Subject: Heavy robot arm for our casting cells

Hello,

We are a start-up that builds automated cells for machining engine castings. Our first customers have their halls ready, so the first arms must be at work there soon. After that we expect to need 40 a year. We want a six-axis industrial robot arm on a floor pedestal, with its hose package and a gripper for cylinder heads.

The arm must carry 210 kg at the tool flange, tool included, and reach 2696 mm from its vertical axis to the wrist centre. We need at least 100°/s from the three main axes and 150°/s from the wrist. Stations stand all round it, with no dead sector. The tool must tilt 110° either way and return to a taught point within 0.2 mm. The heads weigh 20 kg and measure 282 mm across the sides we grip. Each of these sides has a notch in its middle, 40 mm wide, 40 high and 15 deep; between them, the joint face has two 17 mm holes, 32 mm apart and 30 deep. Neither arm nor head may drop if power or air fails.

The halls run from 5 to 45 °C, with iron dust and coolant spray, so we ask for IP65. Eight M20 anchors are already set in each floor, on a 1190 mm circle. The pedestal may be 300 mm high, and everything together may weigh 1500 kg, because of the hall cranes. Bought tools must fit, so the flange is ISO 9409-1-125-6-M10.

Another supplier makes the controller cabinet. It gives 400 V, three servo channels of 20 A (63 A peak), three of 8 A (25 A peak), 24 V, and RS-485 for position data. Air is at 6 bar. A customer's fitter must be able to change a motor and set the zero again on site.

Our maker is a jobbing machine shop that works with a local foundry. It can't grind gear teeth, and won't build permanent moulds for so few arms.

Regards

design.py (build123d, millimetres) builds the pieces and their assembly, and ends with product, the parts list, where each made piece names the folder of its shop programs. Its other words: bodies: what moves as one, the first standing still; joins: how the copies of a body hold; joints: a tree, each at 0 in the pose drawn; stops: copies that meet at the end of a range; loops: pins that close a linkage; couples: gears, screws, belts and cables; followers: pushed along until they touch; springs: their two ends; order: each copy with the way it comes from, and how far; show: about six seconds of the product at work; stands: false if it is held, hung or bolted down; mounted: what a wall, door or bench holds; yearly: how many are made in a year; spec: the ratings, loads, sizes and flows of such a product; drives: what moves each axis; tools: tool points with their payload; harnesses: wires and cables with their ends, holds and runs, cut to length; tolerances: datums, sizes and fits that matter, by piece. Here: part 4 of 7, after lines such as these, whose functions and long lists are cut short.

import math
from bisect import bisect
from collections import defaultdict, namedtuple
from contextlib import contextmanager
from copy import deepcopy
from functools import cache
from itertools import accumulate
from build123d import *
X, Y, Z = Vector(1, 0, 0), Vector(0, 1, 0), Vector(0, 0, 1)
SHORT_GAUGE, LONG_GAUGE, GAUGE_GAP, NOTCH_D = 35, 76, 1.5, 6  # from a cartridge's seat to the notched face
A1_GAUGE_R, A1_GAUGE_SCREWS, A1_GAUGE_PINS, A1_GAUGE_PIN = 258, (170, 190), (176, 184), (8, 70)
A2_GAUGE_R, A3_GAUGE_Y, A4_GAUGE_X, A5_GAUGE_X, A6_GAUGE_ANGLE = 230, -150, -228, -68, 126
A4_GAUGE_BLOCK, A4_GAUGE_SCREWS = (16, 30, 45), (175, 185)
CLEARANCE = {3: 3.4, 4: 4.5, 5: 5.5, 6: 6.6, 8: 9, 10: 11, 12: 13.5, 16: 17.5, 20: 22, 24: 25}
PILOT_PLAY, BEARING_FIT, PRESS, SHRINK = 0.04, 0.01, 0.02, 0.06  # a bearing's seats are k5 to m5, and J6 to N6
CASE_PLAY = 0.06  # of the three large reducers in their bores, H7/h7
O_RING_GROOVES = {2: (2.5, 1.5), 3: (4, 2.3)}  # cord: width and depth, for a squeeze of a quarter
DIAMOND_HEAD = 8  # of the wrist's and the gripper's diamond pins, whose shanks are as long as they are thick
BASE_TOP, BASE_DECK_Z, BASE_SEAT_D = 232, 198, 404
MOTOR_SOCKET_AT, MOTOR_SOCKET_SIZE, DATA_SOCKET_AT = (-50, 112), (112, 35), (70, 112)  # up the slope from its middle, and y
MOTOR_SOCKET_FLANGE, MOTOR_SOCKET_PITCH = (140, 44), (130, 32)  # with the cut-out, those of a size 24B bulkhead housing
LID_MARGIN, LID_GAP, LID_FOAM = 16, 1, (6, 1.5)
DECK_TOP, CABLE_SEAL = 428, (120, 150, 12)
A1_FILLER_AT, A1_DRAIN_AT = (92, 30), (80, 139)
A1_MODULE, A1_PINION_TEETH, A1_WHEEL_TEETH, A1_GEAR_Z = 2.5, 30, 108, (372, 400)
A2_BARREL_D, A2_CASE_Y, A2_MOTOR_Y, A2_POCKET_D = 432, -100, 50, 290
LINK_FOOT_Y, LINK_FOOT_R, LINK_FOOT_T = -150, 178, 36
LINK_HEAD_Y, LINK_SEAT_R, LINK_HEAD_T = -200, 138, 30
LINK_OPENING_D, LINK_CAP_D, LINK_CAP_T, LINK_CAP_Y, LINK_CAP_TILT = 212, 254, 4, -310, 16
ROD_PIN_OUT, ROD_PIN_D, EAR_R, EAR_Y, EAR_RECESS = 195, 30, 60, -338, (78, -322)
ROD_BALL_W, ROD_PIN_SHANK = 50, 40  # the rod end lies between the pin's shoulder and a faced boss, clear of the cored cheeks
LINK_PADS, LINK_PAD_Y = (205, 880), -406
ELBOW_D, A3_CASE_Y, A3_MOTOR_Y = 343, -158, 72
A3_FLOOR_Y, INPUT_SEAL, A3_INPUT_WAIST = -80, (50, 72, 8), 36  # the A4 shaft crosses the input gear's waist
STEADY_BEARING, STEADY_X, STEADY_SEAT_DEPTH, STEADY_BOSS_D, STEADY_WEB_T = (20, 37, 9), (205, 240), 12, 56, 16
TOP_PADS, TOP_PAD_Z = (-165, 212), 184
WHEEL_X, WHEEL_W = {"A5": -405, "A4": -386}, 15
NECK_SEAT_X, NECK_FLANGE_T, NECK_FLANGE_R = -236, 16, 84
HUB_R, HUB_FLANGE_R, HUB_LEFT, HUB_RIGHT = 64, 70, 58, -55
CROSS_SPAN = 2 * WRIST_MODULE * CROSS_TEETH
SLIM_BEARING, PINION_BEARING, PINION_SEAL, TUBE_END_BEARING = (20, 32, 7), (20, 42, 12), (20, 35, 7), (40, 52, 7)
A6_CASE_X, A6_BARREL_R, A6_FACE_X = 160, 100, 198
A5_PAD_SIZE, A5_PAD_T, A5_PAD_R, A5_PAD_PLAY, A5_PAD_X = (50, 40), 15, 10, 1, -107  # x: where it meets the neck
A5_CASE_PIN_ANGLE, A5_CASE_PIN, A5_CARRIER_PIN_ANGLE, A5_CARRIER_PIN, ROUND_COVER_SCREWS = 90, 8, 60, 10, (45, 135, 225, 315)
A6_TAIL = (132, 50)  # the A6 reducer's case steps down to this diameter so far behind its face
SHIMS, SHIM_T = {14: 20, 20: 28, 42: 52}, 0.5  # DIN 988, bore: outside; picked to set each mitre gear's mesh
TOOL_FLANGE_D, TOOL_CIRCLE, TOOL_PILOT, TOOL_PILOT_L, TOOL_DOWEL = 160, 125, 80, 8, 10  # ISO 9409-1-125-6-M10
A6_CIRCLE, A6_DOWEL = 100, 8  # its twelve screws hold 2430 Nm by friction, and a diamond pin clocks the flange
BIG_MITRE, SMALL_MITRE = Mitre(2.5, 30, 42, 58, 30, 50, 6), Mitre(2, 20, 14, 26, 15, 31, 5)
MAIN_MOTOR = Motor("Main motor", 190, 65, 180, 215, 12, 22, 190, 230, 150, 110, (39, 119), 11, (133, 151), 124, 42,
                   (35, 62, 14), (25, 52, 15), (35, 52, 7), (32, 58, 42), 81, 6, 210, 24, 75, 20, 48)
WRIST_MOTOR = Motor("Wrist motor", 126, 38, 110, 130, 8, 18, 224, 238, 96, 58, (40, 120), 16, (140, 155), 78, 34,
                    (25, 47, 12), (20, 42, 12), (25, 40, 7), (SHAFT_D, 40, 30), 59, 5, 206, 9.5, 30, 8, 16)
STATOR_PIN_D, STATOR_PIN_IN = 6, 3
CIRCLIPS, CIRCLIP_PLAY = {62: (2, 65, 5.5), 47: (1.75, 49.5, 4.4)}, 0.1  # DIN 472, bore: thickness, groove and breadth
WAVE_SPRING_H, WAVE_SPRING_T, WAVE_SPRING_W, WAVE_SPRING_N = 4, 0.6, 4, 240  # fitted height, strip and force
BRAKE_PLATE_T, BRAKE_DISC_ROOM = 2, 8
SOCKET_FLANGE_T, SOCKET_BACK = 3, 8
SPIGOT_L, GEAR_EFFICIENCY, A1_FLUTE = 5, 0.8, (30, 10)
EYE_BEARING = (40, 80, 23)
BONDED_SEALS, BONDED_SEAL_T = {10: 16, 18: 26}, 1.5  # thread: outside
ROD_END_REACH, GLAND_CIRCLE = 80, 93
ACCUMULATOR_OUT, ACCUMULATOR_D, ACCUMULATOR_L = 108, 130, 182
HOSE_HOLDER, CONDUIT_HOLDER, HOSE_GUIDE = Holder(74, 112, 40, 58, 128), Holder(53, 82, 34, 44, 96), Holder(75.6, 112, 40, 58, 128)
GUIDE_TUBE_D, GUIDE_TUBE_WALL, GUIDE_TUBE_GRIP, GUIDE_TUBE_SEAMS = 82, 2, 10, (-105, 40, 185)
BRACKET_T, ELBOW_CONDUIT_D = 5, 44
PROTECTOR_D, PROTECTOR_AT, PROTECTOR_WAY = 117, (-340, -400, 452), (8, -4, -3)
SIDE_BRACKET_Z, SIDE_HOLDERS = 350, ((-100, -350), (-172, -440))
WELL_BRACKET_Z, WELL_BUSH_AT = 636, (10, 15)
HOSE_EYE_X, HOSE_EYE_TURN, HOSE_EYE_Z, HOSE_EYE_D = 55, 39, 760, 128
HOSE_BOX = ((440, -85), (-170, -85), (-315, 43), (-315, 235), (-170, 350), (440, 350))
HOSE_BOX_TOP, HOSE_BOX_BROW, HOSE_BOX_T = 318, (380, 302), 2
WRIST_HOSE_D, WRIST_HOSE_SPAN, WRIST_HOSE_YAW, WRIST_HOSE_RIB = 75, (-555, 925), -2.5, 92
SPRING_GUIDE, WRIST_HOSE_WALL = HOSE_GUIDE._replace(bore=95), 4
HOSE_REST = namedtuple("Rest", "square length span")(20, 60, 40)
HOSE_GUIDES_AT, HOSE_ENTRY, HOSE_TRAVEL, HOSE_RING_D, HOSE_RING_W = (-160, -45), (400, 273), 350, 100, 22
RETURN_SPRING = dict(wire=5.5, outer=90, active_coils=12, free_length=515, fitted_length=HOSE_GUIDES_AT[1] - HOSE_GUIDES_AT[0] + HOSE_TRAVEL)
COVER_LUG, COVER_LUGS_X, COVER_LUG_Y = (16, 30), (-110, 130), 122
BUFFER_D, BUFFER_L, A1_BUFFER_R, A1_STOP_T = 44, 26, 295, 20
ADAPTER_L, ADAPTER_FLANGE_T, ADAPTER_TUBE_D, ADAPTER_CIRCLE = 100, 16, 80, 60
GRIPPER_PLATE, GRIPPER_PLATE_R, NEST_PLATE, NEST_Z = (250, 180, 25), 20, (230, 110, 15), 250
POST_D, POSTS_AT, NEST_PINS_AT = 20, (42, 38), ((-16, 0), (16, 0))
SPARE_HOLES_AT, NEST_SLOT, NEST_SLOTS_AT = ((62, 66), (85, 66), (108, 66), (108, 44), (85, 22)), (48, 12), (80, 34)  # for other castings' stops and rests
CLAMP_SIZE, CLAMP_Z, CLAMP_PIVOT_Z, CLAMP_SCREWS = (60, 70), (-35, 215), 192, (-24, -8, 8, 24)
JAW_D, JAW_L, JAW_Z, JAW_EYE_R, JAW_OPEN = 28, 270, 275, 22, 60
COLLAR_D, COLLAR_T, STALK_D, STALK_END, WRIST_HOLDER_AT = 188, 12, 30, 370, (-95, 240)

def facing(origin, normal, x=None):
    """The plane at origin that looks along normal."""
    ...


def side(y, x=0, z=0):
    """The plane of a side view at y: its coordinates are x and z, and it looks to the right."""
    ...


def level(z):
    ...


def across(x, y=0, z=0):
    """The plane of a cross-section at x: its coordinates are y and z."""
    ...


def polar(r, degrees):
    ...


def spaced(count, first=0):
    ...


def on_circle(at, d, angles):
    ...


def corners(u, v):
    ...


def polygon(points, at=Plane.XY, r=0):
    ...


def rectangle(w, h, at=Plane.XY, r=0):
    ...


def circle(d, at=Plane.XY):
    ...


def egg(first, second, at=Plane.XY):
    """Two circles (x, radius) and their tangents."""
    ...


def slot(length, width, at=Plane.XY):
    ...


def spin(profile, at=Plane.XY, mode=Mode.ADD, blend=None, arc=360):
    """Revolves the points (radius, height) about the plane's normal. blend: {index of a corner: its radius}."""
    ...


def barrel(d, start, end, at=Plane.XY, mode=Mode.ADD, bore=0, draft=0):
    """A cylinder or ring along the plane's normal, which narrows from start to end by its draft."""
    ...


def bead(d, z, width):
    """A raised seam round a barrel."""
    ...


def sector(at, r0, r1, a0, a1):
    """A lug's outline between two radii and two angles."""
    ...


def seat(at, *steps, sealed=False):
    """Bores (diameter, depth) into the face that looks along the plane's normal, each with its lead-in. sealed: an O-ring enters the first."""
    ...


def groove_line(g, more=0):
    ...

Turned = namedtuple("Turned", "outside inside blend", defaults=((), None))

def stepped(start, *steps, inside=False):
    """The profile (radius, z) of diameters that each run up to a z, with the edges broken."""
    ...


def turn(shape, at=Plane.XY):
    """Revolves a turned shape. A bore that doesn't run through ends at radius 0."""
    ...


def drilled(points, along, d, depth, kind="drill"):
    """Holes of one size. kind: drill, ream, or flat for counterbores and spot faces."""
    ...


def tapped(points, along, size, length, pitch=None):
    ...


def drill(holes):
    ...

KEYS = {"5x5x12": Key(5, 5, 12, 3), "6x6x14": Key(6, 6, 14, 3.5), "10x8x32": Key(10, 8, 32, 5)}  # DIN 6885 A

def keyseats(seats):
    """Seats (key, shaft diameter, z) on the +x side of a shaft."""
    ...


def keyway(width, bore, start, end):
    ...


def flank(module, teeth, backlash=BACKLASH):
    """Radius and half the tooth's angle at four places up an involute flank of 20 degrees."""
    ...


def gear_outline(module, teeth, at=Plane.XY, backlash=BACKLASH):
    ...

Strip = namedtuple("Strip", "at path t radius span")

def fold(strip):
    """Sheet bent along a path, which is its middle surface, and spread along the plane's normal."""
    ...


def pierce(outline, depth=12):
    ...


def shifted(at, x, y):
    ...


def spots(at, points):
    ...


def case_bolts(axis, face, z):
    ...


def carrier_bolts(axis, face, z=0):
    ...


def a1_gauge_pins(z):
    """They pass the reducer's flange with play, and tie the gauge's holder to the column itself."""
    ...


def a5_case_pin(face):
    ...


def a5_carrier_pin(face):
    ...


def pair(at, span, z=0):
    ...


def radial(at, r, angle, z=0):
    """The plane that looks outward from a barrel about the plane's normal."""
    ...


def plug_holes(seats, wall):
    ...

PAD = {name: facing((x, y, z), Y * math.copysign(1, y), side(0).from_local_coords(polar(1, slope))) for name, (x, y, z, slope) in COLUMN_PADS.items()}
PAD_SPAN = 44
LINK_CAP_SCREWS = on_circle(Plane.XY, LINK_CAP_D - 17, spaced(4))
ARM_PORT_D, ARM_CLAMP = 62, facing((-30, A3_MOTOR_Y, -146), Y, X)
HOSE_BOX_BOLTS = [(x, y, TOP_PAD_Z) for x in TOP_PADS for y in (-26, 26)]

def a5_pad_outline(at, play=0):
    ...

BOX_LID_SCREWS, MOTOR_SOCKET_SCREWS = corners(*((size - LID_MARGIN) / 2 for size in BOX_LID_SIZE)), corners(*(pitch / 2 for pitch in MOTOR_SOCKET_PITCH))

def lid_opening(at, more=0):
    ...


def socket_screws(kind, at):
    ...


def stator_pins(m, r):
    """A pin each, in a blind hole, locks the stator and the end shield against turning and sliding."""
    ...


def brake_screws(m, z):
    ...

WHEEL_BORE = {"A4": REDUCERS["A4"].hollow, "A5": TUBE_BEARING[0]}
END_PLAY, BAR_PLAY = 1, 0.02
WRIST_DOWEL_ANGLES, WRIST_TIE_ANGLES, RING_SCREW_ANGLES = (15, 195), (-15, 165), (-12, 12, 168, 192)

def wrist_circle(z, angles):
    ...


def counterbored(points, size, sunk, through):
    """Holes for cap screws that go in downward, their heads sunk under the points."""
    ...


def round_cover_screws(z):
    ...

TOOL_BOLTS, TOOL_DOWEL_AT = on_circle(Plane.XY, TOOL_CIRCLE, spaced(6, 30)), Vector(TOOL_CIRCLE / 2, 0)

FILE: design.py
def make_link_cap():
    with BuildPart() as cap:
        with BuildSketch():
            Circle(LINK_CAP_D / 2)
            with Locations(LINK_CAP_SCREWS):
                Circle(CLEARANCE[5] / 2, mode=Mode.SUBTRACT)
            Circle(ARM_PORT_D / 2, mode=Mode.SUBTRACT)
        extrude(amount=LINK_CAP_T)
    return cap.part


def clinch_holes(at, holder):
    return drilled(pair(at, holder.span), -at.z_dir, CLINCH_SHANK[0], BRACKET_T + 2)


BRACKET_MID, CLINCH_SHANK = BRACKET_T / 2, (8.7, 0.9)
SIDE_PAD, WELL_PAD, EYE_PAD = (PAD[name].origin for name in ("side", "well", "eye"))
SIDE_STRIP = Strip(across(0), [(SIDE_PAD.Y - BRACKET_MID, SIDE_PAD.Z + 15), (SIDE_PAD.Y - BRACKET_MID, SIDE_BRACKET_Z + BRACKET_MID), (-518, SIDE_BRACKET_Z + BRACKET_MID)],
                   BRACKET_T, 6, (-196, -80))
SIDE_HOLDER_SEATS = [facing((*p, SIDE_BRACKET_Z + BRACKET_T), Z, Y) for p in SIDE_HOLDERS]
SIDE_BRACKET_HOLES = clinch_holes(SIDE_HOLDER_SEATS[0], CONDUIT_HOLDER) + clinch_holes(SIDE_HOLDER_SEATS[1], HOSE_HOLDER)
WELL_STRIP = Strip(across(0), [(WELL_PAD.Y + BRACKET_MID, WELL_PAD.Z - 16), (WELL_PAD.Y + BRACKET_MID, WELL_BRACKET_Z + BRACKET_MID), (-42, WELL_BRACKET_Z + BRACKET_MID)],
                   BRACKET_T, 6, (WELL_BUSH_AT[0] - 54, WELL_BUSH_AT[0] + 54))
WELL_BUSH, WELL_BUSH_D = facing((*WELL_BUSH_AT, WELL_BRACKET_Z + BRACKET_T), Z), 86
HOSE_EYE_KNEE = Vector(HOSE_EYE_X - 16, EYE_PAD.Y + BRACKET_MID)
HOSE_EYE_STRIP = Strip(Plane.XY, [(EYE_PAD.X + 16, HOSE_EYE_KNEE.Y), HOSE_EYE_KNEE, HOSE_EYE_KNEE + Vector(polar(HOSE_EYE_D + 40, HOSE_EYE_TURN))],
                       BRACKET_T, 6, (EYE_PAD.Z - 38, HOSE_EYE_Z + HOSE_EYE_D / 2))


def pad_holes(name):
    for p in pair(PAD[name], PAD_SPAN):
        pierce(circle(CLEARANCE[8], facing(p, Y)), BRACKET_T + 1)


def make_side_bracket():
    with BuildPart() as bracket:
        fold(SIDE_STRIP)
        pad_holes("side")
        drill(SIDE_BRACKET_HOLES)
    return bracket.part


def make_well_bracket():
    with BuildPart() as bracket:
        fold(WELL_STRIP)
        for s in (1, -1):
            extrude(rectangle(100, 200, Plane((WELL_PAD.X + s * 84, 172, 400)), 10), 300, mode=Mode.SUBTRACT)
        pierce(circle(WELL_BUSH_D, WELL_BUSH))
        pad_holes("well")
    return bracket.part


def make_hose_eye():
    way, r = Vector(polar(1, HOSE_EYE_TURN)), HOSE_EYE_D / 2
    flap = Plane(HOSE_EYE_KNEE + way * (r + 30) + Z * HOSE_EYE_Z, x_dir=way, z_dir=way.cross(Z))
    foot_top, bottom = EYE_PAD.Z + 38 - HOSE_EYE_Z, HOSE_EYE_STRIP.span[0] - HOSE_EYE_Z
    with BuildPart() as eye:
        fold(HOSE_EYE_STRIP)
        extrude(polygon([(-r - 60, foot_top), (-r, foot_top), (-r, r), (-r - 60, r)], flap), 30, both=True, mode=Mode.SUBTRACT)
        extrude(polygon([(-r - 60, foot_top), (r, foot_top), (r, r), (-r - 60, r)], flap.offset(BRACKET_T)), 150, mode=Mode.SUBTRACT)
        with BuildSketch(flap) as waste:
            Polygon((0, r + 1), (0, 0), (r, 0), (r, bottom - 1), (r + 20, bottom - 1), (r + 20, r + 1), align=None)
            Circle(r, mode=Mode.SUBTRACT)
            Circle(r - 20)
        extrude(amount=BRACKET_T, both=True, mode=Mode.SUBTRACT)
        pad_holes("eye")
    return eye.part


# ================================================================ Hose box
HOSE_FLOOR_Z, HOSE_BOX_FRONT = TOP_PAD_Z + BRACKET_T, HOSE_BOX[0][0]
HOSE_LINE = facing((HOSE_BOX_FRONT, 0, HOSE_FLOOR_Z + HOSE_GUIDE.height), polar(1, WRIST_HOSE_YAW), Vector(polar(1, WRIST_HOSE_YAW + 90)))
SPRING_FOOT = HOSE_GUIDES_AT[0] - HOSE_GUIDE.width / 2 - HOSE_TRAVEL
HOSE_REST_SEAT, *HOSE_GUIDE_SEATS = [facing(HOSE_LINE.from_local_coords((0, -HOSE_GUIDE.height, z)), Z, HOSE_LINE.x_dir)
                                     for z in (SPRING_FOOT - HOSE_RING_W - HOSE_REST.square / 2, *HOSE_GUIDES_AT)]
HOSE_ENTRY_SEAT = facing((*HOSE_ENTRY, HOSE_FLOOR_Z), Z, Y)
LUG_INSET = (HOSE_BOX_T + COVER_LUG[0]) / 2
COVER_LUGS = [(HOSE_BOX[2][0] + LUG_INSET, COVER_LUG_Y), (COVER_LUGS_X[1], HOSE_BOX[0][1] + LUG_INSET), *((x, HOSE_BOX[-1][1] - LUG_INSET) for x in COVER_LUGS_X)]
HOSE_FLOOR_HOLES = [h for at in HOSE_GUIDE_SEATS for h in clinch_holes(at, HOSE_GUIDE)] + clinch_holes(HOSE_ENTRY_SEAT, CONDUIT_HOLDER) + clinch_holes(HOSE_REST_SEAT, HOSE_REST)
HOSE_REST_HOLES = drilled(pair(facing((HOSE_REST.square / 2, 0, 0), X, Z), HOSE_REST.span), -X, CLEARANCE[6], HOSE_REST.square + 1)
COVER_LUG_HOLES = tapped([(0, 0, 0)], Z, 6, 14)
LID_MID = HOSE_BOX_T / 2
HOSE_WALL_SEAM = (HOSE_BOX[2][0], (HOSE_BOX[2][1] + HOSE_BOX[3][1]) / 2)
RIGHT_WALL_STRIP, LEFT_WALL_STRIP = (Strip(Plane.XY, path, HOSE_BOX_T, 3, (HOSE_FLOOR_Z, HOSE_BOX_TOP - HOSE_BOX_T))
                                     for path in ((*HOSE_BOX[:3], HOSE_WALL_SEAM), (HOSE_WALL_SEAM, *HOSE_BOX[3:])))
HOSE_LID_STRIP = Strip(side(0), [(HOSE_BOX[2][0], HOSE_BOX_TOP - LID_MID), (HOSE_BOX_BROW[0], HOSE_BOX_TOP - LID_MID), (HOSE_BOX_FRONT + LID_MID, HOSE_BOX_BROW[1]),
                                 (HOSE_BOX_FRONT + LID_MID, HOSE_FLOOR_Z)], HOSE_BOX_T, 3, (-HOSE_BOX[-1][1], -HOSE_BOX[0][1]))


def make_hose_box_floor():
    (front, right), (_, left) = HOSE_BOX[0], HOSE_BOX[-1]
    outline = [(front + 2, right - 1), (-190, right - 1), (-345, 30), (-345, 80), (-316, 100), (-316, 236), (-170, left + 1), (front + 2, left + 1)]
    with BuildPart() as floor:
        extrude(polygon(outline, level(TOP_PAD_Z), 3), BRACKET_T)
        for p in HOSE_BOX_BOLTS:
            pierce(circle(CLEARANCE[8], Plane(p)))
        for p in COVER_LUGS:
            pierce(circle(CLEARANCE[6], Plane((*p, TOP_PAD_Z))))
        drill(HOSE_FLOOR_HOLES)
    return floor.part


def hose_box_wall(strip):
    with BuildPart() as wall:
        fold(strip)
        brow, low = (HOSE_BOX_BROW[0] - 1, HOSE_BOX_TOP - HOSE_BOX_T), HOSE_BOX_BROW[1]
        pierce(polygon([brow, (HOSE_BOX_FRONT - 3, low - 0.2), (HOSE_BOX_FRONT, low - 4), (HOSE_BOX_FRONT, brow[1])], side(0)), 400)
    return wall.part


def make_right_box_wall():
    return hose_box_wall(RIGHT_WALL_STRIP)


def make_left_box_wall():
    return hose_box_wall(LEFT_WALL_STRIP)


def make_hose_box_lid():
    with BuildPart() as lid:
        fold(HOSE_LID_STRIP)
        extrude(polygon([(x + 10 * (x > 0), y) for x, y in HOSE_BOX]), HOSE_BOX_TOP, mode=Mode.INTERSECT)
        for y, holder in ((0, HOSE_GUIDE), (HOSE_ENTRY[1], CONDUIT_HOLDER)):
            width = round(holder.bore) + 10
            pierce(slot(2 * holder.height + width, width, facing((HOSE_BOX_FRONT, y, HOSE_FLOOR_Z), X, Z)), 4)
    return lid.part


def make_cover_lug():
    with BuildPart() as block:
        Box(COVER_LUG[0], COVER_LUG[0], COVER_LUG[1], align=(Align.CENTER, Align.CENTER, Align.MIN))
        drill(COVER_LUG_HOLES)
    return block.part


def make_hose_rest():
    with BuildPart() as bar:
        Box(HOSE_REST.square, HOSE_REST.square, HOSE_REST.length)
        drill(HOSE_REST_HOLES)
    return bar.part


def make_return_spring():
    with BuildPart() as spring:
        barrel(RETURN_SPRING["outer"], 0, RETURN_SPRING["fitted_length"], bore=RETURN_SPRING["outer"] - 2 * RETURN_SPRING["wire"])
    return spring.part


# ================================================================ Gripper
PLATE_FRONT, PLATE_BORE = ADAPTER_L + GRIPPER_PLATE[2], 40
ADAPTER = Turned(stepped(-SPIGOT_L, (TOOL_PILOT - PILOT_PLAY, 0), (TOOL_FLANGE_D, ADAPTER_FLANGE_T), (ADAPTER_TUBE_D, ADAPTER_L), (PLATE_BORE - PILOT_PLAY, ADAPTER_L + 8)))
ADAPTER_BOLTS, ADAPTER_DOWELS = (on_circle(level(ADAPTER_L), ADAPTER_CIRCLE, angles) for angles in (spaced(6), [90]))
ADAPTER_HOLES = (drilled(TOOL_BOLTS, Z, CLEARANCE[10], ADAPTER_FLANGE_T + 1) + drilled([TOOL_DOWEL_AT], Z, TOOL_DOWEL, ADAPTER_FLANGE_T + 1, "ream")
                 + tapped(ADAPTER_BOLTS, -Z, 8, 18) + drilled(ADAPTER_DOWELS, -Z, TOOL_DOWEL, 13, "ream")
                 + drilled(on_circle(Plane.XY, TOOL_CIRCLE, spaced(6)[1:]), Z, CLEARANCE[10], ADAPTER_FLANGE_T + 1))
CLAMP_SEATS = [facing((s * GRIPPER_PLATE[0] / 2, 0, 0), Z, X * s) for s in (1, -1)]
CLAMP_BOLTS = [(0, y, ADAPTER_L + GRIPPER_PLATE[2] / 2) for y in CLAMP_SCREWS]
VALVE_SEAT, VALVE_SIZE = facing((0, -70, ADAPTER_L), -Z, X), (56, 26, 34)
GRIPPER_PLATE_HOLES = (drilled([p + Z * GRIPPER_PLATE[2] for p in ADAPTER_BOLTS] + spots(level(PLATE_FRONT), corners(*POSTS_AT)), -Z, CLEARANCE[8], GRIPPER_PLATE[2] + 1)
                       + [h for at in CLAMP_SEATS for h in tapped(spots(at, CLAMP_BOLTS), -at.x_dir, 8, 22)] + tapped(pair(VALVE_SEAT, 24), Z, 4, 13)
                       + drilled(ADAPTER_DOWELS, Z, TOOL_DOWEL, 13, "ream")
                       + drilled(spots(level(PLATE_FRONT), [p for at in SPARE_HOLES_AT for p in corners(*at)]), -Z, CLEARANCE[8], GRIPPER_PLATE[2] + 1))
POST = Turned(stepped(PLATE_FRONT, (POST_D, NEST_Z)))
POST_HOLES = tapped([(0, 0, PLATE_FRONT)], Z, 8, 18) + tapped([(0, 0, NEST_Z)], -Z, 8, 18)
NEST_FRONT, NEST_SUNK = NEST_Z + NEST_PLATE[2], 9  # the cylinder head rests on the plate, clear of its screws
NEST_HOLES = (counterbored(spots(level(NEST_FRONT), corners(*POSTS_AT)), 8, NEST_SUNK, NEST_PLATE[2])
              + drilled(spots(level(NEST_FRONT), NEST_PINS_AT), -Z, 16, NEST_PLATE[2] + 1, "ream"))
JAW = Turned(stepped(-JAW_L / 2, (JAW_D, JAW_L / 2)))


def make_gripper_adapter():
    with BuildPart() as adapter:
        turn(ADAPTER)
        drill(ADAPTER_HOLES)
    return adapter.part


def make_gripper_plate():
    with BuildPart() as plate:
        extrude(rectangle(*GRIPPER_PLATE[:2], level(ADAPTER_L), GRIPPER_PLATE_R), GRIPPER_PLATE[2])
        seat(level(PLATE_FRONT), (PLATE_BORE, GRIPPER_PLATE[2] + 1))
        drill(GRIPPER_PLATE_HOLES)
    return plate.part


def make_gripper_post():
    with BuildPart() as post:
        turn(POST)
        drill(POST_HOLES)
    return post.part


def make_nest_plate():
    with BuildPart() as nest:
        with BuildSketch(level(NEST_Z)):
            RectangleRounded(*NEST_PLATE[:2], 12)
            with Locations((NEST_PLATE[0] / 2, 0), (-NEST_PLATE[0] / 2, 0)):
                SlotOverall(130, 24, mode=Mode.SUBTRACT)
            with Locations(corners(*NEST_SLOTS_AT)):
                SlotOverall(*NEST_SLOT, mode=Mode.SUBTRACT)
        extrude(amount=NEST_PLATE[2])
        drill(NEST_HOLES)
    return nest.part


def make_jaw_bar():
    with BuildPart() as jaw:
        turn(JAW)
    return jaw.part


# ================================================================ Bought parts
def hexagon(af, z):
    return polygon([polar(af / math.sqrt(3), a) for a in spaced(6)], level(z))


def make_cap_screw(d, length):
    head, key = {3: (5.5, 2.5), 4: (7, 3), 5: (8.5, 4), 6: (10, 5), 8: (13, 6), 10: (16, 8), 12: (18, 10), 16: (24, 14)}[d]
    with BuildPart() as screw:
        spin([(0, -length), (d / 2, -length), (d / 2, 0), (head / 2, 0), (head / 2, d), (0, d)])
        extrude(hexagon(key, d), -d / 2, mode=Mode.SUBTRACT)
    return screw.part


def make_earth_screw(d):
    with BuildPart() as screw:
        add(Pos(Z=d / 4) * make_cap_screw(d, 2.25 * d))
        barrel(2 * d + 2, 0, d / 4)
    return screw.part


def make_hexagon_bolt(d, length):
    with BuildPart() as bolt:
        barrel(d, -length, 0)
        extrude(hexagon(1.5 * d, 0), 0.625 * d)
    return bolt.part


def make_thin_nut(d):
    with BuildPart() as nut:
        extrude(hexagon(1.5 * d, 0), d / 2)
        barrel(d, 0, d, mode=Mode.SUBTRACT)
    return nut.part


def make_lock_nut(d):
    af, hexagon_h, height = {4: (7, 3.2, 5), 6: (10, 5.2, 7)}[d]
    with BuildPart() as nut:
        extrude(hexagon(af, 0), hexagon_h)
        barrel(0.94 * af, hexagon_h, height, draft=18)
        barrel(d, 0, height, mode=Mode.SUBTRACT)
    return nut.part


def make_clinch_nut():
    with BuildPart() as nut:
        barrel(11, 0, 4, bore=6)
        barrel(CLINCH_SHANK[0], -CLINCH_SHANK[1], 0, bore=6)
    return nut.part


RIVET_NUT_THREAD = tapped([(0, 0, -6.5)], -Z, 5, 5.5)


def make_rivet_nut():
    with BuildPart() as nut:
        spin([(2.5, -12), (3.5, -12), (3.5, 0), (5, 0), (5, LID_GAP), (2.8, LID_GAP), (2.8, -6.5), (2.5, -6.5)])
    return nut.part


def make_set_screw(d, length):
    with BuildPart() as screw:
        spin([(0, -length), (d / 2 - 0.6, -length), (d / 2, 0.6 - length), (d / 2, 0), (0, 0)])
        extrude(hexagon(d / 2, 0), -3, mode=Mode.SUBTRACT)
    return screw.part


def make_ring(bore, d, length):
    with BuildPart() as ring:
        barrel(d, 0, length, bore=bore)
    return ring.part


def make_shim(bore, t):
    return make_ring(bore + 0.1, SHIMS[bore], t)


def make_o_ring(bore, cord):
    with BuildPart() as ring:
        Torus((bore + cord) / 2, cord / 2)
    return ring.part


def make_laid_o_ring(g):
    """An O-ring as it lies in a groove that isn't round."""
    line = groove_line(g._replace(at=Plane.XY)).outer_wire()
    with BuildPart() as ring:
        sweep(circle(g.cord, Plane(line @ 0, x_dir=Z, z_dir=line % 0)), line)
    return ring.part


def make_lid_foam():
    with BuildPart() as foam:
        extrude(lid_opening(Plane.XY, LID_FOAM[0]) - lid_opening(Plane.XY), LID_FOAM[1], dir=Z)
    return foam.part


def make_bonded_seal_ring(d):
    return make_ring(d + 3.3, BONDED_SEALS[d], BONDED_SEAL_T)


def make_bonded_seal_lip(d):
    a, b, t, proud = (d + 0.7) / 2, (d + 3.3) / 2, BONDED_SEAL_T, 0.2
    with BuildPart() as lip:
        spin([(a, 0.3 * t), (a + 0.3, -proud), (a + 0.7, -proud), (b, 0), (b, t), (a + 0.7, t + proud), (a + 0.3, t + proud), (a, 0.7 * t)])
    return lip.part


def make_cup_seal(bore, d, height, lip=0):
    """Its lips open toward +z and the pressure. They are drawn as fitted, or free by so much."""
    half = [(0.3, 1), (0.12, 1), (-2 * lip / (d - bore), 0.82), (0.05, 0.4), (0.02, 0.06), (0.07, 0)]
    with BuildPart() as seal:
        spin([((bore + u * (d - bore)) / 2, v * height) for u, v in [(0.5, 0.55), *half, *((1 - u, v) for u, v in half[::-1])]])
    return seal.part


def make_dowel(d, length):
    with BuildPart() as pin:
        turn(Turned(stepped(0, (d, length))))
    return pin.part


def make_spring_pin(d, length):
    with BuildPart() as pin:
        turn(Turned(stepped(0, (d, length)), [(0.3 * d, 0), (0.3 * d, length)]))
        extrude(rectangle(d, 0.1 * d, Plane((d / 2, 0, 0))), length, mode=Mode.SUBTRACT)
    return pin.part


def make_diamond_pin(d, length, head):
    """Its shank is n6. Its head is relieved along x, the line to the round pin or the pilot, so that it only clocks."""
    with BuildPart() as pin:
        turn(Turned(stepped(0, (d + PRESS, length - head), (d, length))))
        for s in (1, -1):
            extrude(polygon([(s * 0.1 * d, -d / 2), (s * d, -d / 2), (s * d, d / 2), (s * 0.1 * d, d / 2), (s * 0.4 * d, 0)], level(length)), -head, mode=Mode.SUBTRACT)
    return pin.part


def make_key(name):
    with BuildPart() as key:
        extrude(slot(KEYS[name].length, KEYS[name].width), KEYS[name].height, dir=Z)
    return key.part


def ball_track(bore, d, width, play=0):
    """Where a bearing's rings meet. Balls that locate a wrist shaft or a sliding outer ring stand as a ridge in the other ring's raceway"""
    r = bore / 2 + 0.16 * (d - bore) + play
    ridge = {SLIM_BEARING: 0.16, **dict.fromkeys((STEADY_BEARING, MAIN_MOTOR.rear, WRIST_MOTOR.rear), -0.06)}.get((bore, d, width))
    balls = [(r, 0.25 * width), (r + ridge * (d - bore), width / 2), (r, 0.75 * width)] if ridge else []
    return [(r, 0), *balls, (r, width)]


def make_inner_ring(bore, d, width):
    with BuildPart() as ring:
        spin([(bore / 2, 0), *ball_track(bore, d, width), (bore / 2, width)])
    return ring.part


def make_outer_ring(bore, d, width):
    with BuildPart() as ring:
        spin([(d / 2, 0), (d / 2, width), *ball_track(bore, d, width, 0.05)[::-1]])
    return ring.part


def make_circlip(bore):
    t, groove, breadth = CIRCLIPS[bore]
    with BuildPart() as clip:
        with BuildSketch():
            add(sector(Plane.XY, groove / 2 - breadth, groove / 2, 16, 344))
            with PolarLocations((groove - breadth - 1) / 2, 2, -23, 92):
                Circle(1, mode=Mode.SUBTRACT)
        extrude(amount=t, dir=Z)
    return clip.part


def make_wave_spring(bore):
    """Its three waves are drawn 0.2 into the bearing and into the seat's floor."""
    middle, swing = (WAVE_SPRING_H - WAVE_SPRING_T) / 2, (WAVE_SPRING_H - WAVE_SPRING_T) / 2 + 0.2
    wave = lambda r: Edge.make_spline([Vector(*polar(r, a), middle + swing * math.sin(math.radians(3 * a))) for a in spaced(72)[1:]])
    with BuildPart() as spring:
        extrude(Face.make_surface_from_curves(wave(bore / 2 - 0.5), wave(bore / 2 - 0.5 - WAVE_SPRING_W)), WAVE_SPRING_T, dir=Z)
    return spring.part

def make_shaft_seal(bore, d, width):
    """Its lip is drawn free, inside the shaft's diameter."""
    a, b = bore / 2, d / 2
    lip = a - min(0.11 * (b - a), 0.9)
    with BuildPart() as seal:
        spin([(a + 1, 0), (b, 0), (b, width), (b - 1.5, width), (b - 1.5, 2), (a + 2.5, 2), (a + 2, width - 1), (lip, width - 1), (lip, width - 2)])
    return seal.part


def make_parting_seal(bore, d, width):
    a, b, middle = bore / 2, d / 2, width / 2
    half = [(b, 0), (b - 1.5, 0), (b - 1.5, middle - 1), (a + 2.5, middle - 1), (a + 2, 0.5), (a - 0.6, 0.5), (a - 0.6, 1.5)]
    with BuildPart() as seal:
        spin([*half, (a + 1, middle), *((r, width - z) for r, z in half[::-1])])
    return seal.part


def make_stator_stack(m):
    bore = m.rotor_d + 2
    with BuildPart() as stack:
        with BuildSketch(level(m.stack[0])):
            Circle(m.stator_d / 2)
            Circle(bore / 2, mode=Mode.SUBTRACT)
            with PolarLocations((m.stator_d + bore) / 4 - 2, 12):
                Rectangle((m.stator_d - bore) / 4, bore / 7, mode=Mode.SUBTRACT)
        extrude(amount=m.stack[1] - m.stack[0])
        drill(drilled(stator_pins(m, m.stator_d / 2)[:1], -X, STATOR_PIN_D, STATOR_PIN_IN))
    return stack.part


def make_stator_winding(m):
    bore = m.rotor_d + 2
    with BuildPart() as winding:
        with BuildSketch(level(m.stack[0])):
            with PolarLocations((m.stator_d + bore) / 4 - 2, 12):
                Rectangle((m.stator_d - bore) / 4, bore / 7)
        extrude(amount=m.stack[1] - m.stack[0])
        for start in (m.stack[0] - m.winding, m.stack[1]):
            barrel(m.stator_d - 9, start, start + m.winding, bore=bore + 3)
    return winding.part


def make_magnet_rotor(m):
    with BuildPart() as rotor:
        with BuildSketch(level(m.stack[0])):
            Circle(m.rotor_d / 2)
            Circle(m.shaft[2] / 2, mode=Mode.SUBTRACT)
            with PolarLocations(m.rotor_d / 2, 8):
                Rectangle(8, 3, mode=Mode.SUBTRACT)
        extrude(amount=m.stack[1] - m.stack[0])
    return rotor.part


def make_brake_plate(m):
    """The hardened face that the springs press the disc against."""
    start = m.shield[1]
    with BuildPart() as plate:
        barrel(m.brake_d, start, start + BRAKE_PLATE_T, bore=m.rear[0] + 16)
        drill(drilled(brake_screws(m, start), Z, CLEARANCE[5], BRAKE_PLATE_T))
    return plate.part


def make_brake_body(m):
    start, end = m.shield[1] + BRAKE_PLATE_T, m.shield[1] + m.brake_l
    with BuildPart() as brake:
        hub, disc = m.rear[0] / 2 + 8, m.brake_d / 2 - 11
        spin([(disc, start), (m.brake_d / 2, start), (m.brake_d / 2, end), (hub, end), (hub, start + BRAKE_DISC_ROOM), (disc, start + BRAKE_DISC_ROOM)])
        drill(drilled(brake_screws(m, start), Z, CLEARANCE[5], m.brake_l))
    return brake.part


def make_brake_disc(m):
    start, end, bore = m.shield[1] + BRAKE_PLATE_T, m.shield[1] + 21, m.rear[0] - 1
    with BuildPart() as disc:
        barrel(m.brake_d - 24, start + 0.2, start + BRAKE_DISC_ROOM - 0.2, bore=bore)
        barrel(bore + 14, start + 0.2, end, bore=bore)
        keyway(6, bore, start, end)
    return disc.part


SOCKET_L, ANGLED_SOCKET_H = 22, 16


def make_straight_socket():
    with BuildPart() as socket:
        spin([(7, -13), (10, -13), (10, 0), (13, 0), (13, 5), (11.5, 5), (11.5, SOCKET_L), (9, SOCKET_L), (9, 8), (7.5, 8), (7.5, SOCKET_L - 1), (0, SOCKET_L - 1), (0, -8), (7, -8)])
    return socket.part


def socket_flange(kind):
    """A motor socket's square flange, and the back of its insert with the solder cups."""
    extrude(rectangle(kind.square, kind.square, r=2), SOCKET_FLANGE_T)
    barrel(kind.hole - 0.4, -SOCKET_BACK, 0)
    drill(drilled(socket_screws(kind, Plane.XY), Z, CLEARANCE[3], SOCKET_FLANGE_T))


def make_flanged_socket(kind):
    with BuildPart() as socket:
        socket_flange(kind)
        barrel(kind.d, 0, SOCKET_L)
        barrel(kind.d - 5, 8, SOCKET_L, mode=Mode.SUBTRACT, bore=kind.d - 8)
    return socket.part


def make_angled_socket(kind):
    with BuildPart() as socket:
        socket_flange(kind)
        spin([(0, 0), (11, 0), (11, 26), (8, 29), (0, 29)])
        barrel(kind.d, 0, SOCKET_L, across(0, 0, ANGLED_SOCKET_H))
        barrel(14, 13, SOCKET_L, across(0, 0, ANGLED_SOCKET_H), Mode.SUBTRACT, bore=12)
    return socket.part


MOTOR_SOCKET_DEPTH = 12


def make_motor_socket():
    length, width = MOTOR_SOCKET_SIZE
    with BuildPart() as socket:
        extrude(rectangle(*MOTOR_SOCKET_FLANGE, r=4), 4)
        extrude(rectangle(length + 6, width + 6, r=5), 28)
        extrude(rectangle(length - 1, width - 1, r=3), -MOTOR_SOCKET_DEPTH)
        extrude(rectangle(length, width, level(10), 3), 18, mode=Mode.SUBTRACT)
        for way in (1, -1):  # the two locking levers, open
            lever = facing((way * (length / 2 - 16), 0, 15), Y, (way * 2, 0, 1))
            for face in (width / 2 + 3, -width / 2 - 5):
                extrude(egg((0, 7), (40, 5), lever.offset(face)), 2, dir=Y)
            barrel(8, -width / 2 - 4, width / 2 + 4, shifted(lever, 40, 0))
        drill(drilled(MOTOR_SOCKET_SCREWS, Z, CLEARANCE[4], 4))
    return socket.part


def make_air_inlet():
    with BuildPart() as inlet:
        extrude(hexagon(22, 0), 16)
        barrel(16, -20, 0)
        barrel(8, -20, 16, mode=Mode.SUBTRACT)
    return inlet.part


# ---------------------------------------------------------------- Reducers
Inside = namedtuple("Inside", "r hollow plate bearing discs_end carrier_end gear_w crank_r crank_d")
CARRIER_BORE, CARRIER_FLOOR = {"A1": 110, "A4": 50, "A5": 30}, 6
CASE_SCREW_SUNK = {"A4": 10.5}
ECCENTRIC, CRANK_JOURNAL_L, CRANK_END_ROOM = 1, 3, 0.5
A1_DRAIN = facing(A1_DRAIN_AT, -Z)
A6_ANVIL_WAY = facing((0, 0, -SPIGOT_L), -Z)  # through it an anvil backs the input shaft while the mitre gear is pressed on; then it is plugged


def inside_of(u):
    r, hollow = u.carrier_d / 2, u.hollow / 2
    plate, gear_w = round(max(1.6 * u.bolt + 6, 0.24 * u.length)), round(0.09 * u.length)
    bearing, carrier_end = round(0.45 * plate), u.length - 8 - gear_w
    return Inside(r, hollow, plate, bearing, carrier_end - bearing - 3, carrier_end, gear_w, (r + hollow) / 2 - 2, round(0.3 * (r - hollow)))


def case_threads(u):
    if u.axis == "A5":
        return tapped(round_cover_screws(u.flange[1]), -Z, 5, 12)
    if u.axis != "A4":
        return []
    return tapped(wrist_circle(u.flange[0], RING_SCREW_ANGLES + A4_GAUGE_SCREWS), Z, 5, 12) + tapped(wrist_circle(u.flange[1], [-a for a in WRIST_TIE_ANGLES]), -Z, 6, 12)


def carrier_threads(u):
    plugs = {"A1": plug_holes([A1_DRAIN], inside_of(u).plate), "A6": [h._replace(thread=h.depth) for h in plug_holes([A6_ANVIL_WAY], SPIGOT_L + CARRIER_FLOOR)]}
    return [] if u.axis == "A5" else [h._replace(depth=h.thread) for h in tapped(carrier_bolts(u.axis, Plane.XY), Z, u.bolt, inside_of(u).plate - 3)] + plugs.get(u.axis, [])


def case_rings(u):
    """The bore of the case's O-rings, and their places: round its pilots, or in the rear face where the pilot is short."""
    if u.axis == "A4":
        return u.body_d - 12, [u.length + 1 - O_RING_GROOVES[3][1] / 2]
    return u.body_d - 5, [u.flange[1] + 6] + [u.flange[0] - 6] * (u.axis == "A5")


def make_reducer_case(u):
    i, body = inside_of(u), (u.body_d - (CASE_PLAY if u.axis in ("A1", "A2", "A3") else PILOT_PLAY)) / 2
    tail, room = [(2 * body, u.length)], [(i.r + 8, u.length - 4)]
    if u.axis == "A6":
        shoulder = i.discs_end + i.bearing + 0.5
        tail, room = [(2 * body, A6_TAIL[1]), (A6_TAIL[0], u.length)], [(i.r + 0.5, u.length - 4), (i.r + 0.5, shoulder), (i.r + 8, shoulder)]
    with BuildPart() as case:
        spin([(i.r + 8, 3), *stepped(3, (2 * body, u.flange[0]), (u.flange_d, u.flange[1]), *tail), (i.hollow + 0.5, u.length), (i.hollow + 0.5, u.length - 4), *room,
              (i.r + 8, i.discs_end), (i.r - 1, i.discs_end), (i.r - 1, i.plate), (i.r + 8, i.plate)])
        (ring, places), (width, depth) = case_rings(u), O_RING_GROOVES[3]
        for z in places:
            if u.axis == "A4":
                barrel(ring + 3 + width, z - depth / 2, u.length, mode=Mode.SUBTRACT, bore=ring + 3 - width)
            else:
                barrel(u.body_d, z - width / 2, z + width / 2, mode=Mode.SUBTRACT, bore=u.body_d - 2 * depth)
        for angle in spaced(3):
            extrude(sector(level(u.length - 4), i.hollow + (4 if u.axis == "A6" else 22), i.r - 2, angle - 40, angle + 40), 4, dir=Z, mode=Mode.SUBTRACT)
        for angle in spaced(len(u.angles)) if u.axis == "A1" else ():
            pierce(slot(2 * A1_FLUTE[0], A1_FLUTE[0], radial(Plane.XY, u.flange_d / 2, angle, u.flange[0])), A1_FLUTE[1])
        heads = case_bolts(u.axis, Plane.XY, u.flange[0])
        sunk = drilled(heads, Z, 17, CASE_SCREW_SUNK[u.axis]) if u.axis in CASE_SCREW_SUNK else []
        gauge_way = on_circle(level(u.flange[0]), u.circle, [-A6_GAUGE_ANGLE] * (u.axis == "A6"))
        thick = u.flange[1] - u.flange[0]
        pins = {"A1": drilled(a1_gauge_pins(u.flange[0]), Z, A1_GAUGE_PIN[0] + 2, thick), "A5": drilled(a5_case_pin(level(u.flange[0])), Z, A5_CASE_PIN, thick)}
        drill(drilled(heads + gauge_way, Z, CLEARANCE[u.screw], thick) + sunk + case_threads(u) + pins.get(u.axis, []))
    return case.part


def carrier_post(i, angle, z, more=0):
    return sector(level(z), i.hollow + 0.25 * (i.r - i.hollow) - more, i.r - 12 + more, angle - 26 - 2 * more, angle + 26 + 2 * more)


def crank_places(i, z=0):
    return on_circle(level(z), 2 * i.crank_r, spaced(3, 60))


def make_reducer_carrier(u):
    i, bore = inside_of(u), CARRIER_BORE.get(u.axis, 0) / 2
    race, front, rear = i.r - 5.03, i.plate - i.bearing - 0.05, i.discs_end + i.bearing + 0.05
    throat = [(i.hollow, CARRIER_FLOOR), (bore, CARRIER_FLOOR)] if bore < i.hollow else []
    with BuildPart() as carrier:
        spin([(bore, -SPIGOT_L), *stepped(-SPIGOT_L, (u.spigot - PILOT_PLAY, 0), (u.carrier_d, front)), (race, front), (race, i.plate), (i.hollow, i.plate), *throat])
        for angle in spaced(3):
            extrude(carrier_post(i, angle, i.plate), i.discs_end - i.plate, dir=Z)
        spin([(i.hollow, i.discs_end), (race, i.discs_end), (race, rear), (i.r, rear), (i.r, i.carrier_end), (i.hollow, i.carrier_end)])
        if u.axis == "A1":
            barrel(CABLE_SEAL[0], 0, DECK_TOP - BASE_TOP + 2, bore=2 * bore)
        through = drilled(carrier_bolts(u.axis, Plane.XY), Z, CLEARANCE[u.bolt], u.length) if u.axis == "A5" else []
        oil_ways = drilled(on_circle(level(-SPIGOT_L), 60, spaced(3, 40)), Z, 8, u.length) if u.axis == "A5" else []
        pins = {"A5": drilled(a5_carrier_pin(Plane.XY), Z, A5_CARRIER_PIN, DIAMOND_HEAD + 1), "A6": drilled([(-A6_CIRCLE / 2, 0)], Z, A6_DOWEL, DIAMOND_HEAD + 1)}
        drill(drilled(crank_places(i, i.plate - CRANK_JOURNAL_L - CRANK_END_ROOM), Z, i.crank_d, u.length) + carrier_threads(u) + through + oil_ways + pins.get(u.axis, []))
    return carrier.part


def disc_width(i):
    return (i.discs_end - i.plate) / 2


def make_reducer_disc(u):
    i = inside_of(u)
    with BuildPart() as disc:
        barrel(2 * i.r - 5, 0.5, disc_width(i) - 0.5, bore=2 * i.hollow + 10)
        for angle in spaced(3):
            extrude(carrier_post(i, angle, 0, 2), disc_width(i), dir=Z, mode=Mode.SUBTRACT)
        drill(drilled(crank_places(i), Z, i.crank_d + 6, disc_width(i)))
    return disc.part


def make_reducer_crank(u):
    i = inside_of(u)
    with BuildPart() as crank:
        barrel(i.crank_d, i.plate - CRANK_JOURNAL_L, i.carrier_end + 2)
        for k, s in enumerate((1, -1)):
            barrel(i.crank_d + 6, 0, disc_width(i), Plane((s * ECCENTRIC, 0, i.plate + k * disc_width(i))))
        barrel(2 * (i.crank_r - i.hollow) - 1, i.carrier_end + 2, i.carrier_end + 2 + i.gear_w)
    return crank.part


def make_reducer_bearing(u):
    return make_ring(u.carrier_d - 10, u.carrier_d + 16, inside_of(u).bearing)


def make_reducer_seal(u):
    return make_shaft_seal(u.carrier_d, u.carrier_d + 16, round(0.3 * inside_of(u).plate))


def make_reducer_o_ring(u):
    return make_o_ring(case_rings(u)[0], 3)


MOTOR_BEHIND = {"A2": A2_MOTOR_Y - LINK_FOOT_Y, "A3": A3_MOTOR_Y - LINK_HEAD_Y}
INPUT_KEYS = {"A4": ("6x6x14", WHEEL_BORE["A4"], NECK_SEAT_X - WHEEL_X["A4"] - WHEEL_W / 2), "A5": ("6x6x14", BIG_MITRE.bore, BIG_MITRE.end - 8 - HUB_LEFT),
              "A6": ("5x5x12", SMALL_MITRE.bore, A6_FACE_X - CROSS_SPAN - 23)}


def make_reducer_input(u):
    i, shank = inside_of(u), u.hollow - 0.06
    with BuildPart() as gear:
        barrel(shank, 8, u.length + 1 - SHIM_T * (u.axis == "A6"))
        for start in (i.plate + 0.05, i.discs_end - 3.05):
            barrel(u.hollow + 6, start, start + 3)
        if u.axis == "A1":
            start, end = (z - BASE_TOP for z in A1_GEAR_Z)
            barrel(shank, u.length, start)
            extrude(gear_outline(A1_MODULE, A1_WHEEL_TEETH, level(start)), end - start, dir=Z)
            barrel(CABLE_SEAL[0] + 4, 0, end, mode=Mode.SUBTRACT)
        elif u.axis in MOTOR_BEHIND:
            face, (d, length, _) = MOTOR_BEHIND[u.axis], MAIN_MOTOR.shaft
            turn(Turned(stepped(u.length + 1, (INPUT_SEAL[0], face - 8))))
            if u.axis == "A3":
                r, start, end = INPUT_SEAL[0] / 2, u.length + 28, face - length - 4
                spin([(r, start), (A3_INPUT_WAIST / 2, start + 20), (A3_INPUT_WAIST / 2, end - 7), (r, end)], mode=Mode.SUBTRACT)
            seat(level(face - 8), (d, length - 8 + END_PLAY))
            keyway(10, d, face - length, face)
        elif u.axis == "A4":
            end = NECK_SEAT_X - WHEEL_X["A4"]
            barrel(u.hollow + 6, u.length + 1, end - WHEEL_W)
            barrel(u.hollow, end - WHEEL_W, end + 1)
            barrel(CARRIER_BORE["A4"], 0, end + 1, mode=Mode.SUBTRACT)
        elif u.axis == "A5":
            collar = BIG_MITRE.end + SHIM_T - HUB_LEFT
            barrel(BIG_MITRE.bore + PRESS, BIG_MITRE.start - HUB_LEFT, collar)
            barrel(BIG_MITRE.bore + 6, collar, collar + 2)
            barrel(shank, collar, 8)
        else:
            barrel(SMALL_MITRE.bore + PRESS, u.length, A6_FACE_X - CROSS_SPAN - SMALL_MITRE.start)
        if u.axis in INPUT_KEYS:
            keyseats([INPUT_KEYS[u.axis]])
    return gear.part


def make_mitre_gear(g):
    """A straight bevel gear of 45 degrees, with its apex at the origin."""
    r, root2 = g.module * g.teeth / 2, math.sqrt(2)
    rays = [((r + (s - r * root2) / root2) / (r - (s - r * root2) / root2), half * root2) for s, half in flank(g.module, g.teeth * root2)]
    tooth = [(slope, -half) for slope, half in rays] + rays[::-1]
    outline = lambda z: polygon([polar(z * slope, a + math.degrees(half)) for a in spaced(g.teeth) for slope, half in tooth], level(z))
    toe, back = g.start * (1 + rays[0][0]), r + 2 * g.module
    with BuildPart() as gear:
        loft([outline(g.start - 6), outline(g.end)], ruled=True)
        spin([(g.bore / 2, g.start), (toe - g.start - 1, g.start), (toe - g.start + 4, g.start - 5), (2 * r - g.start + 5, g.start - 5), (2 * r - back, back),
              (g.hub_d / 2, back), (g.hub_d / 2, g.end), (g.bore / 2, g.end)], mode=Mode.INTERSECT)
        keyway(g.key, g.bore, 0, g.end)
    return gear.part


# ---------------------------------------------------------------- Fittings
def make_buffer():
    with BuildPart() as buffer:
        spin([(0, -9), (4, -9), (4, 0), (BUFFER_D / 2, 0), (BUFFER_D / 2, BUFFER_L), (0, BUFFER_L)], blend={4: 4})
    return buffer.part


def make_a5_pad():
    with BuildPart() as pad:
        extrude(a5_pad_outline(Plane.XY), A5_PAD_T)
    return pad.part


def make_oil_plug(d, length, key):
    with BuildPart() as plug:
        barrel(d, -1 - length, -1)
        extrude(hexagon(key, -1), -length / 2, mode=Mode.SUBTRACT)
    return plug.part


def make_rupture_plug():
    with BuildPart() as plug:
        spin([(0, -12), (9, -12), (9, 0), (13, 0), (13, 4), (0, 4)])
        extrude(hexagon(8, 4), -7.5, mode=Mode.SUBTRACT)
    return plug.part


def make_filling_coupling():
    with BuildPart() as coupling:
        spin([(0, -12), (9, -12), (9, 0), (13, 0), (13, 2), (8, 2), (8, 16), (0, 16)])
        extrude(hexagon(22, 2), 6)
    return coupling.part


def make_gauge_cartridge(reach):
    """Its spring holds the pin clear of the other link."""
    tip = GAUGE_GAP - reach
    with BuildPart() as cartridge:
        spin([(0, tip), (0.5, tip), (2, tip + 1.5), (2, tip + 6), (3.2, tip + 6), (3.2, -8), (4, -8), (4, 0), (7, 0), (7, 14), (0, 14)])
        extrude(hexagon(5, 14), -4, mode=Mode.SUBTRACT)
    return cartridge.part


def make_accumulator():
    r, end = ACCUMULATOR_D / 2, ACCUMULATOR_L
    with BuildPart() as flask:
        spin([(4, -12), (9, -12), (9, 0), (20, 0), (20, 20), (32, 20), (r, 52), (r, 128), (42, end - 26), (28, end - 26), (28, end - 16), (22, end - 12), (0, end - 12), (0, 20), (4, 20)],
             blend={6: 24, 7: 24})
        extrude(hexagon(28, end - 12), 12)
        bead(ACCUMULATOR_D, end / 2, 8)
    return flask.part


def make_pressure_gauge():
    with BuildPart() as gauge:
        spin([(0, -10), (5, -10), (5, 0), (8.5, 0), (8.5, 10), (25, 10), (25, 34), (22, 34), (22, 32), (0, 32)])
    return gauge.part


ROD_BALL_D = 50


def make_rod_end():
    """Its ball lies at the origin, its shank runs down."""
    with BuildPart() as end:
        barrel(74, -13, 13, across(0))
        spin([(0, -ROD_END_REACH - 35), (12, -ROD_END_REACH - 35), (12, -ROD_END_REACH), (19, -ROD_END_REACH), (19, -64), (12.5, -56), (12.5, -30), (0, -30)])
        Sphere(ROD_BALL_D / 2 + 0.03, rotation=(0, 90, 0), mode=Mode.SUBTRACT)
    return end.part


def make_rod_end_ball():
    with BuildPart() as ball:
        Sphere(ROD_BALL_D / 2, rotation=(0, 90, 0))
        barrel(ROD_BALL_D + 2, -17, 17, across(0), Mode.INTERSECT)
        barrel(ROD_PIN_D + 6, 0.1 - ROD_BALL_W / 2, ROD_BALL_W / 2 - 0.1, across(0))
        barrel(ROD_PIN_D, -30, 30, across(0), Mode.SUBTRACT)
    return ball.part


def make_eye_cap():
    with BuildPart() as cap:
        r = EYE_BEARING[1] / 2
        spin([(r - 3, -8), (r, -8), (r, 0), (r + 3, 0), (r + 2, 2), (0, 2), (0, -1), (r - 3, -1)])
    return cap.part


HOLDER_FOOT_T, CABLE_CLAMP_H = 10, 68


def make_holder(h):
    """A ring on a foot; the hose runs along y."""
    axis = side(0, 0, h.height)
    with BuildPart() as holder:
        extrude(rectangle(h.span + 18, h.width - 4, r=6), HOLDER_FOOT_T)
        extrude(rectangle(0.6 * h.d, h.width - 4), h.height)
        spin([(0, -h.width / 2), (h.d / 2, -h.width / 2), (h.d / 2, h.width / 2), (0, h.width / 2)], axis, blend={1: 1.5, 2: 1.5})
        barrel(h.bore, -h.width, h.width, axis, Mode.SUBTRACT)
        if h == HOSE_HOLDER:
            barrel(GUIDE_TUBE_D, h.width / 2 - GUIDE_TUBE_GRIP, h.width, axis, Mode.SUBTRACT)
        drill(drilled(pair(Plane.XY, h.span), Z, CLEARANCE[6], HOLDER_FOOT_T))
    return holder.part


GUIDE_TUBE_L = LINK_PADS[1] - LINK_PADS[0] - HOSE_HOLDER.width + 2 * GUIDE_TUBE_GRIP


def make_guide_tube():
    with BuildPart() as tube:
        barrel(GUIDE_TUBE_D, -GUIDE_TUBE_L / 2, GUIDE_TUBE_L / 2, bore=GUIDE_TUBE_D - 2 * GUIDE_TUBE_WALL)
        for z in GUIDE_TUBE_SEAMS:
            bead(GUIDE_TUBE_D, z, 4)
    return tube.part


def make_bush(bore, d):
    with BuildPart() as bush:
        spin([(bore / 2, -12), (d / 2 - 1, -12), (d / 2, -10), (d / 2, 0), (d / 2 + 8, 0), (d / 2 + 6, 10), (bore / 2, 10)])
    return bush.part


def make_cable_clamp(bore):
    """A lined ring on a threaded stem; the bundle runs along x."""
    with BuildPart() as clamp:
        spin([(0, -12), (4, -12), (4, 0), (7, 0), (7, CABLE_CLAMP_H), (0, CABLE_CLAMP_H)])
        barrel(bore + 12, -10, 10, across(0, 0, CABLE_CLAMP_H))
        barrel(bore, -10, 10, across(0, 0, CABLE_CLAMP_H), Mode.SUBTRACT)
    return clamp.part


def make_hose_protector():
    with BuildPart() as ball:
        Sphere(PROTECTOR_D / 2)
        barrel(HOSE_HOLDER.bore, -PROTECTOR_D, PROTECTOR_D, mode=Mode.SUBTRACT)
    return ball.part


AIR_LINES_APART, HOSE_LEAD_AT = 14, (0, -18)


def make_wrist_hose():
    """A vented conduit, with two air lines and the valve's lead between its end pieces."""
    (start, end), r = WRIST_HOSE_SPAN, WRIST_HOSE_D / 2
    ribs = [p for z in range(end % WRIST_HOSE_RIB + WRIST_HOSE_RIB, end, WRIST_HOSE_RIB) for p in ((r, z - 2), (r - 2, z), (r, z + 2))]
    with BuildPart() as hose:
        spin([(0, start), (r, start), *ribs, (r, end), (0, end)])
        barrel(WRIST_HOSE_D - 2 * WRIST_HOSE_WALL, start + 30, end - 30, mode=Mode.SUBTRACT)
        lines = pair(level(start), AIR_LINES_APART)
        for p, d in zip([*lines, (*HOSE_LEAD_AT, start)], (12, 12, 5)):
            barrel(d, 0, end - start, Plane(p))
        drill(drilled(lines, Z, 8, end - start) + drilled([(0, 20, start)], Z, 4, 31))
    return hose.part


COLLAR_Z, COLLAR_SCREW_Y = -1 - COLLAR_T / 2, -COLLAR_D / 2 - 6


def make_flange_collar():
    with BuildPart() as collar:
        with BuildSketch(level(-1 - COLLAR_T)):
            Circle(COLLAR_D / 2)
            with Locations((0, COLLAR_SCREW_Y + 4)):
                Rectangle(28, 24)
                Rectangle(3, 40, mode=Mode.SUBTRACT)
            with Locations((0, COLLAR_D / 2)):
                Rectangle(STALK_D - 4, 24)
            Circle(TOOL_FLANGE_D / 2, mode=Mode.SUBTRACT)
        extrude(amount=COLLAR_T)
        r, root = STALK_D / 2, COLLAR_D / 2
        spin([(0, root + 4), (r - 4, root + 4), (r, root + 8), (r, STALK_END), (r - 2, STALK_END), (r - 2, root + 20), (0, root + 20)], facing((0, 0, COLLAR_Z), Y))
        drill(drilled([(14, COLLAR_SCREW_Y, COLLAR_Z)], -X, CLEARANCE[6], 14) + COLLAR_THREAD)
    return collar.part


COLLAR_THREAD = tapped([(-1.5, COLLAR_SCREW_Y, COLLAR_Z)], -X, 6, 12.5)


def make_stalk_cap():
    with BuildPart() as cap:
        spin([(0, -12), (STALK_D / 2 - 2, -12), (STALK_D / 2 - 2, 0), (STALK_D / 2, 0), (STALK_D / 2, 8), (0, 8)], blend={4: 6})
    return cap.part


def make_wrist_holder():
    """The socket for the hose's end, on a clamp that grips the collar's stalk."""
    x, y = WRIST_HOLDER_AT
    stalk, socket = facing((0, y + 30, COLLAR_Z), Y), Plane((x, y, COLLAR_Z))
    with BuildPart() as holder:
        barrel(STALK_D + 22, -22, 22, stalk)
        extrude(polygon([(0, y + 10), (0, y + 50), (x, y + 30), (x, y - 10)], level(COLLAR_Z)), 12, both=True)
        spin([(0, -80), (46, -80), (46, -66), (58, -56), (58, -24), (52, -20), (52, 14), (60, 18), (60, 44), (0, 44)], socket)
        for angle in spaced(10):
            extrude(rectangle(44, 6, radial(socket, 50, angle, -3)), 7)
        barrel(WRIST_HOSE_D + 1, -80, 44, socket, Mode.SUBTRACT)
        barrel(STALK_D, -30, 30, stalk, Mode.SUBTRACT)
    return holder.part


CLAMP_PIVOT, CLAMP_ARM_W = side(0, CLAMP_SIZE[0] / 2, CLAMP_PIVOT_Z), 24
CLAMP_PORTS_Z = (CLAMP_Z[0] + 12, 80)


def make_clamp_body():
    """An air cylinder under a head with a toggle; it bolts on by the face x = 0."""
    (w, d), (start, end) = CLAMP_SIZE, CLAMP_Z
    middle = lambda z: Plane((w / 2, 0, z))
    with BuildPart() as clamp:
        extrude(rectangle(w, d, middle(start), 10), 24)
        barrel(w - 4, 0, 110, middle(start))
        for p in corners(w / 2 - 7, d / 2 - 7):
            barrel(7, -4, 110, shifted(middle(start), *p))
        extrude(rectangle(w, d, middle(68), 5), 72)
        extrude(polygon([(2, 130), (w - 2, 130), (w - 2, end), (2, end)], side(0), 16), d / 2 - 8, both=True)
        extrude(rectangle(w, CLAMP_ARM_W + 0.2, middle(CLAMP_PIVOT_Z - 24)), 60, mode=Mode.SUBTRACT)
        barrel(20.06, -d, d, CLAMP_PIVOT, Mode.SUBTRACT)
        drill(drilled(CLAMP_BOLTS, X, CLEARANCE[8], w) + [h for s in (1, -1) for h in drilled([(w / 2, s * d / 2, z) for z in CLAMP_PORTS_Z], Y * -s, 4, 8)])
    return clamp.part


JAW_THREAD = tapped([(CLAMP_SIZE[0] / 2, 0, JAW_Z + JAW_EYE_R)], -Z, 8, 9)


def make_clamp_arm():
    along = facing(CLAMP_PIVOT.origin, Y, Z)
    with BuildPart() as arm:
        extrude(egg((0, 18), (JAW_Z - CLAMP_PIVOT_Z, JAW_EYE_R), along), CLAMP_ARM_W / 2, both=True)
        barrel(20, -32, 32, along)
        barrel(JAW_D + 0.05, -20, 20, shifted(along, JAW_Z - CLAMP_PIVOT_Z, 0), Mode.SUBTRACT)
        drill(JAW_THREAD)
    return arm.part


VALVE_PORTS, VALVE_INLET = [(s * VALVE_SIZE[0] / 2, 6, z) for s in (1, -1) for z in (26, 12)], (0, VALVE_SIZE[1] / 2, 18)


def make_gripper_valve():
    """One coil shuts the jaws and the other opens them; without current the spool stays where it is. Without air the clamps' toggles stay past centre."""
    with BuildPart() as valve:
        extrude(rectangle(*VALVE_SIZE[:2], r=2), VALVE_SIZE[2])
        extrude(rectangle(14, 20, r=2), VALVE_SIZE[2] + 19)
        for p in pair(Plane.XY, VALVE_SIZE[0] - 12):
            extrude(rectangle(11, 20, Plane(p), 2), VALVE_SIZE[2] + 24)
        drill(drilled(pair(Plane.XY, 24), Z, CLEARANCE[4], VALVE_SIZE[2]) + drilled([VALVE_INLET], -Y, 4, 8)
              + [h for p in VALVE_PORTS for h in drilled([p], X * -math.copysign(1, p[0]), 4, 8)])
    return valve.part


# ================================================================ Parts list
ORANGE, GRAPHITE, WHITE, PALE = "#ff7f00 paint", "#3c3c3e paint", "#fafafa paint", "#c4c4c4 paint"
BLACK_PLASTIC, HOSE_GREY = "#141414 plastic", "#444446 plastic"
IRON, MILD, PLATE, SHAFT_STEEL, GEAR_STEEL = "ductile iron", "mild steel S235", "structural steel S355", "steel C45", "alloy steel 42CrMo4"
ALLOY, ALLOY_SHEET, GROUND_BAR = "aluminium 6061-T6", "aluminium 5052-H32", "hardened shaft steel"
NITRILE = ("rubber NBR", "black rubber")
